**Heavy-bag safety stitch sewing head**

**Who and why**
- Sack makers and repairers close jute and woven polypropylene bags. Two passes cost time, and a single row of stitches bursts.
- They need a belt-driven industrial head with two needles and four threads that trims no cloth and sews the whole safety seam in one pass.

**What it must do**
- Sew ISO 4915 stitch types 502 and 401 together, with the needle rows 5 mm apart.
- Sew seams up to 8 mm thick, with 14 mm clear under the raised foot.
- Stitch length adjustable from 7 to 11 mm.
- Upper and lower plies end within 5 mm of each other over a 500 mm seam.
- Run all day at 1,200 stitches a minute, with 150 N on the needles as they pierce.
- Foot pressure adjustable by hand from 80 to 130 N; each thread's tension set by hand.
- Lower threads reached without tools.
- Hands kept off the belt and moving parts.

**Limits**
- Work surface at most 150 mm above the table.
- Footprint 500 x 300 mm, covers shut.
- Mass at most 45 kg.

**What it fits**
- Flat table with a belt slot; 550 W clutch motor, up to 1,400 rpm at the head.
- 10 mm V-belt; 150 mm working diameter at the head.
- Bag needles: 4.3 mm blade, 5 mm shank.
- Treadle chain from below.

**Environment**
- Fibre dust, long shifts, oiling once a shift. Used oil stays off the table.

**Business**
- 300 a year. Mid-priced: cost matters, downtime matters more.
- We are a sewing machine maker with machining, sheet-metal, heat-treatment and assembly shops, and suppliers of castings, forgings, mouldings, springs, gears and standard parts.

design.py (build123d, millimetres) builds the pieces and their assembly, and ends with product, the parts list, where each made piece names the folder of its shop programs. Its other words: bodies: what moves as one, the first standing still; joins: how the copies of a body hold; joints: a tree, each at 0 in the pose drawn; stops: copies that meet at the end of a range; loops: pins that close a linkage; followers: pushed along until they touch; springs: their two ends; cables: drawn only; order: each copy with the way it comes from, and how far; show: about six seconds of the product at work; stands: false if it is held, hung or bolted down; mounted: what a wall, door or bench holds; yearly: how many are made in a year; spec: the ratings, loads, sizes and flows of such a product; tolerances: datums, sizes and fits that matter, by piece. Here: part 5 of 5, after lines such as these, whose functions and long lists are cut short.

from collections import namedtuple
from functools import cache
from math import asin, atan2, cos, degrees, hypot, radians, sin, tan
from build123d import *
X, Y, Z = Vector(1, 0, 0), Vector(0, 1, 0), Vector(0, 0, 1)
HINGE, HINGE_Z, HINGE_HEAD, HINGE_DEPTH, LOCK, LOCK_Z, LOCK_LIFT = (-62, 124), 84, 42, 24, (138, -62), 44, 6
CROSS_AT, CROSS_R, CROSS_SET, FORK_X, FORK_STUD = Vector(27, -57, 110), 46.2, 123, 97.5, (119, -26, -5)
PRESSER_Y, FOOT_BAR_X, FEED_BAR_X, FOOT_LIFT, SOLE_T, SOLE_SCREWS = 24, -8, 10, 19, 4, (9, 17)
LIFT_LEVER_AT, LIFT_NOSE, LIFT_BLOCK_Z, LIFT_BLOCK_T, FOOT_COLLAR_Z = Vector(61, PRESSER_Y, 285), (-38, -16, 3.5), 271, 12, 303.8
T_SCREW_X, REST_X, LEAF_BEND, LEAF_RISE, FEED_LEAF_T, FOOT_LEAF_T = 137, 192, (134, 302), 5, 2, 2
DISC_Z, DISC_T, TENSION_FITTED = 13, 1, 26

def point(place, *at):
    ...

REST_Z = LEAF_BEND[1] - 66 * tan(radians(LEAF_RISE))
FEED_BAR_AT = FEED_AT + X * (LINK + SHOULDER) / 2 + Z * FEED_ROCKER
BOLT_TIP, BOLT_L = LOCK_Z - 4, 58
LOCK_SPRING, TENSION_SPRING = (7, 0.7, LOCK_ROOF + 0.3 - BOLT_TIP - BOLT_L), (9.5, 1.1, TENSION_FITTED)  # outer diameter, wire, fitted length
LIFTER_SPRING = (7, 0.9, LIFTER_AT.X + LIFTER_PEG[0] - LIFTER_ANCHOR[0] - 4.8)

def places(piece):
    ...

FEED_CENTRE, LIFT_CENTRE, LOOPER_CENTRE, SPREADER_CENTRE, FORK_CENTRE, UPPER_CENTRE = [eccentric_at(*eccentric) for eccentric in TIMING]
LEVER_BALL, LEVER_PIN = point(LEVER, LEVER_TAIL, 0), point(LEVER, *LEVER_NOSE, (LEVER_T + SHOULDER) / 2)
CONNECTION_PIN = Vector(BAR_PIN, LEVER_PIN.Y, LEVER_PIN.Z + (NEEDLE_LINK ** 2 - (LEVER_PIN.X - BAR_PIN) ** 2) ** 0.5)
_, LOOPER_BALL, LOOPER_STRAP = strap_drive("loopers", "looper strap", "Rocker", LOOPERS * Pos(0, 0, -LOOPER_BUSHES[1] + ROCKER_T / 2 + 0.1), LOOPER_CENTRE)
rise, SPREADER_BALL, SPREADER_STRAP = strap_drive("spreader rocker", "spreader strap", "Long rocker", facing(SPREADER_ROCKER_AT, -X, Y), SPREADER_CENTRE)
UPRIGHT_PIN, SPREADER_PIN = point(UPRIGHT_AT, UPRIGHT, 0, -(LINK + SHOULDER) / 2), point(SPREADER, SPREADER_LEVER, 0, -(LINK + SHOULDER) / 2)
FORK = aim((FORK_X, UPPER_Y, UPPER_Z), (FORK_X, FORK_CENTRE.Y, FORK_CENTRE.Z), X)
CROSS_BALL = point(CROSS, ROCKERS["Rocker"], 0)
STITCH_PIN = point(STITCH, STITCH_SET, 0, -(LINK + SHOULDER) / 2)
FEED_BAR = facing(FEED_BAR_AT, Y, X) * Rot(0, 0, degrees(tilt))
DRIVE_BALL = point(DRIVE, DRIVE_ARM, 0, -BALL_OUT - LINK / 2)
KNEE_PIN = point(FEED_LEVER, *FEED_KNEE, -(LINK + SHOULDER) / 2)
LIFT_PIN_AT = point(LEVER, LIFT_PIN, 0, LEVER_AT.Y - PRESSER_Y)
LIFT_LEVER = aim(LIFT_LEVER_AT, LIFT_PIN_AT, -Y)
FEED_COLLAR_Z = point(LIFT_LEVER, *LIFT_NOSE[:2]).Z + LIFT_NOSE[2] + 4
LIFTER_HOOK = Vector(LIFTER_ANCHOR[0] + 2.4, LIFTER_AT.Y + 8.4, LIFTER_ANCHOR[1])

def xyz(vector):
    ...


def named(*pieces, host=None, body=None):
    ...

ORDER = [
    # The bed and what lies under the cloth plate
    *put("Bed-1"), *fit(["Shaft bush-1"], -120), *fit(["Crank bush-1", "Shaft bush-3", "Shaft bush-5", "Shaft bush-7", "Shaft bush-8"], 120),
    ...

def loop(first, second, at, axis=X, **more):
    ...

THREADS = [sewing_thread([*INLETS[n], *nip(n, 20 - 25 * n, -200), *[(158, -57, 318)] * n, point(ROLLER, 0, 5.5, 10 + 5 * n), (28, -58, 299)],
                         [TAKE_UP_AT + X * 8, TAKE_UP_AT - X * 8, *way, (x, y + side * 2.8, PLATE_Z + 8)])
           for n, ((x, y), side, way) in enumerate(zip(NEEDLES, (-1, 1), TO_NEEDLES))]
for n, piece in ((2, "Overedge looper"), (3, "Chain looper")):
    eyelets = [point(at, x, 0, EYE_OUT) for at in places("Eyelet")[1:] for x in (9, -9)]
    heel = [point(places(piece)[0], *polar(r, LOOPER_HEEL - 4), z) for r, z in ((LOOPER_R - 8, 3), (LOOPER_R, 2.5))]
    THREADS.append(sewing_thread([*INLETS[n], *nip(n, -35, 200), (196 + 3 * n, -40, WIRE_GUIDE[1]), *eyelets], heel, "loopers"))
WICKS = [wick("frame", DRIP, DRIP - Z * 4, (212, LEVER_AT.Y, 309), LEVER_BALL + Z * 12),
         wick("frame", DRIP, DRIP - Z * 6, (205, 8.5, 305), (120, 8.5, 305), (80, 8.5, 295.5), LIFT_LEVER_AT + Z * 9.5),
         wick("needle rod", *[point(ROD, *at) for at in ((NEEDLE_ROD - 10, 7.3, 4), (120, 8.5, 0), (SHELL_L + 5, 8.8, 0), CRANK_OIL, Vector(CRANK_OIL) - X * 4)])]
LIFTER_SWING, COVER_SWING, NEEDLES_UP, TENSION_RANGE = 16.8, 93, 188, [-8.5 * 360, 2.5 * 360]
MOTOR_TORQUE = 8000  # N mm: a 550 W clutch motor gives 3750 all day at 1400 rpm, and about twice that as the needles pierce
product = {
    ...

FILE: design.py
    "loops": [loop("needle rod", "needle lever", LEVER_BALL, type="ball"), loop("needle link", "needle bar", CONNECTION_PIN, Y),
              loop("looper strap", "loopers", LOOPER_BALL, type="ball"), loop("spreader strap", "spreader rocker", SPREADER_BALL, type="ball"),
              loop("spreader link", "spreader", SPREADER_PIN, Y), loop("upper rod", "upper shaft", DRIVE_BALL, type="ball"),
              loop("fork", "crank", (FORK_X, FORK_CENTRE.Y, FORK_CENTRE.Z), type="slot", along=xyz(FORK.x_axis.direction)),
              loop("cross link", "cross looper", CROSS_BALL, type="ball"), loop("feed link", "feed rocker", STITCH_PIN),
              loop("feed bar", "crank", (FEED_BAR_AT.X, LIFT_CENTRE.Y, LIFT_CENTRE.Z), type="slot", along=xyz(FEED_BAR.x_axis.direction)),
              loop("lift lever", "needle lever", LIFT_PIN_AT, Y, type="slot", along=xyz(LIFT_LEVER.x_axis.direction)),
              loop("upper link", "feed lever", KNEE_PIN)],
    # The foot rides on the lower dog or on the lifter, whichever holds it higher
    "followers": [{"joint": "foot", "between": ["Foot sole-1", "Lower dog-1"], "toward": -1}, {"joint": "foot", "between": ["Lift block-1", "Lifter-1"], "toward": -1},
                  {"joint": "feed slide", "between": ["Lift yoke-1", "Lift lever-1", "Lift block-1"], "toward": -1}],
    "stops": [{"joint": "foot", "at": 0, "between": ["Foot sole-1", "Throat plate-1"]}, {"joint": "bolt", "at": 0, "between": ["Lock knob-1", "Hinged cover-1"]},
              {"joint": "bolt", "at": LOCK_LIFT, "between": ["Lock knob-1", "Hinged cover-1"]}, {"joint": "cover", "at": COVER_SWING, "between": ["Hinged cover-1", "Cloth plate-1"]}],

    "springs": [{"copy": "Lock spring-1", "from": ["bolt", [*LOCK, BOLT_TIP + BOLT_L]], "to": ["cover", [*LOCK, BOLT_TIP + BOLT_L + LOCK_SPRING[2]]]},
                {"copy": "Lifter spring-1", "from": ["frame", xyz(LIFTER_HOOK)], "to": ["lifter", xyz(LIFTER_HOOK + X * LIFTER_SPRING[2])]},
                {"copy": "Feed leaf-1", "from": ["frame", [REST_X, PRESSER_Y, REST_Z]], "to": ["feed slide", [FEED_BAR_X, PRESSER_Y, FEED_COLLAR_Z + 4]]},
                *[{"copy": name, "from": ["frame", [REST_X, PRESSER_Y, REST_Z + FEED_LEAF_T + n * FOOT_LEAF_T]], "to": ["foot", [FOOT_BAR_X, PRESSER_Y, FOOT_COLLAR_Z + 4 + n * FOOT_LEAF_T]]}
                  for n, name in enumerate(named("Foot leaf"))],
                *[{"copy": f"Tension spring-{n}", "from": ["frame", xyz(at.position)], "to": [f"tension {n}", xyz(point(at, 0, 0, TENSION_FITTED))]} for n, at in enumerate(places("Tension spring"), 1)]],
    "cables": [*THREADS, *WICKS],
    "spec": {"grams": 41000, "rpm": 1400, "work": [{"drive": "crank", "by": "motor", "out": "needle bar", "travel": 54, "newtons": 150, "rated": MOTOR_TORQUE},
                                                  {"drive": "lifter", "by": "foot", "out": "foot", "travel": FOOT_LIFT - 0.5}],
             "loads": [{"joint": "crank", "newton_metres": MOTOR_TORQUE / 1000}, {"on": "Needle holder-1", "newtons": 150, "way": [0, 0, 1]}]},
    "tolerances": {"together": [["Arm", "Bed"]]},
    "order": ORDER,
    "show": [{"move": {"crank": NEEDLES_UP}, "seconds": 2.4, "steady": True}, {"move": {"lifter": LIFTER_SWING}, "seconds": 1}, {"move": {"lifter": 0}, "seconds": 1},
             {"move": {"crank": 360}, "seconds": 2.2, "steady": True}],
    "stands": False, "mounted": ["Base plate-1", "Belt guard-1"]}
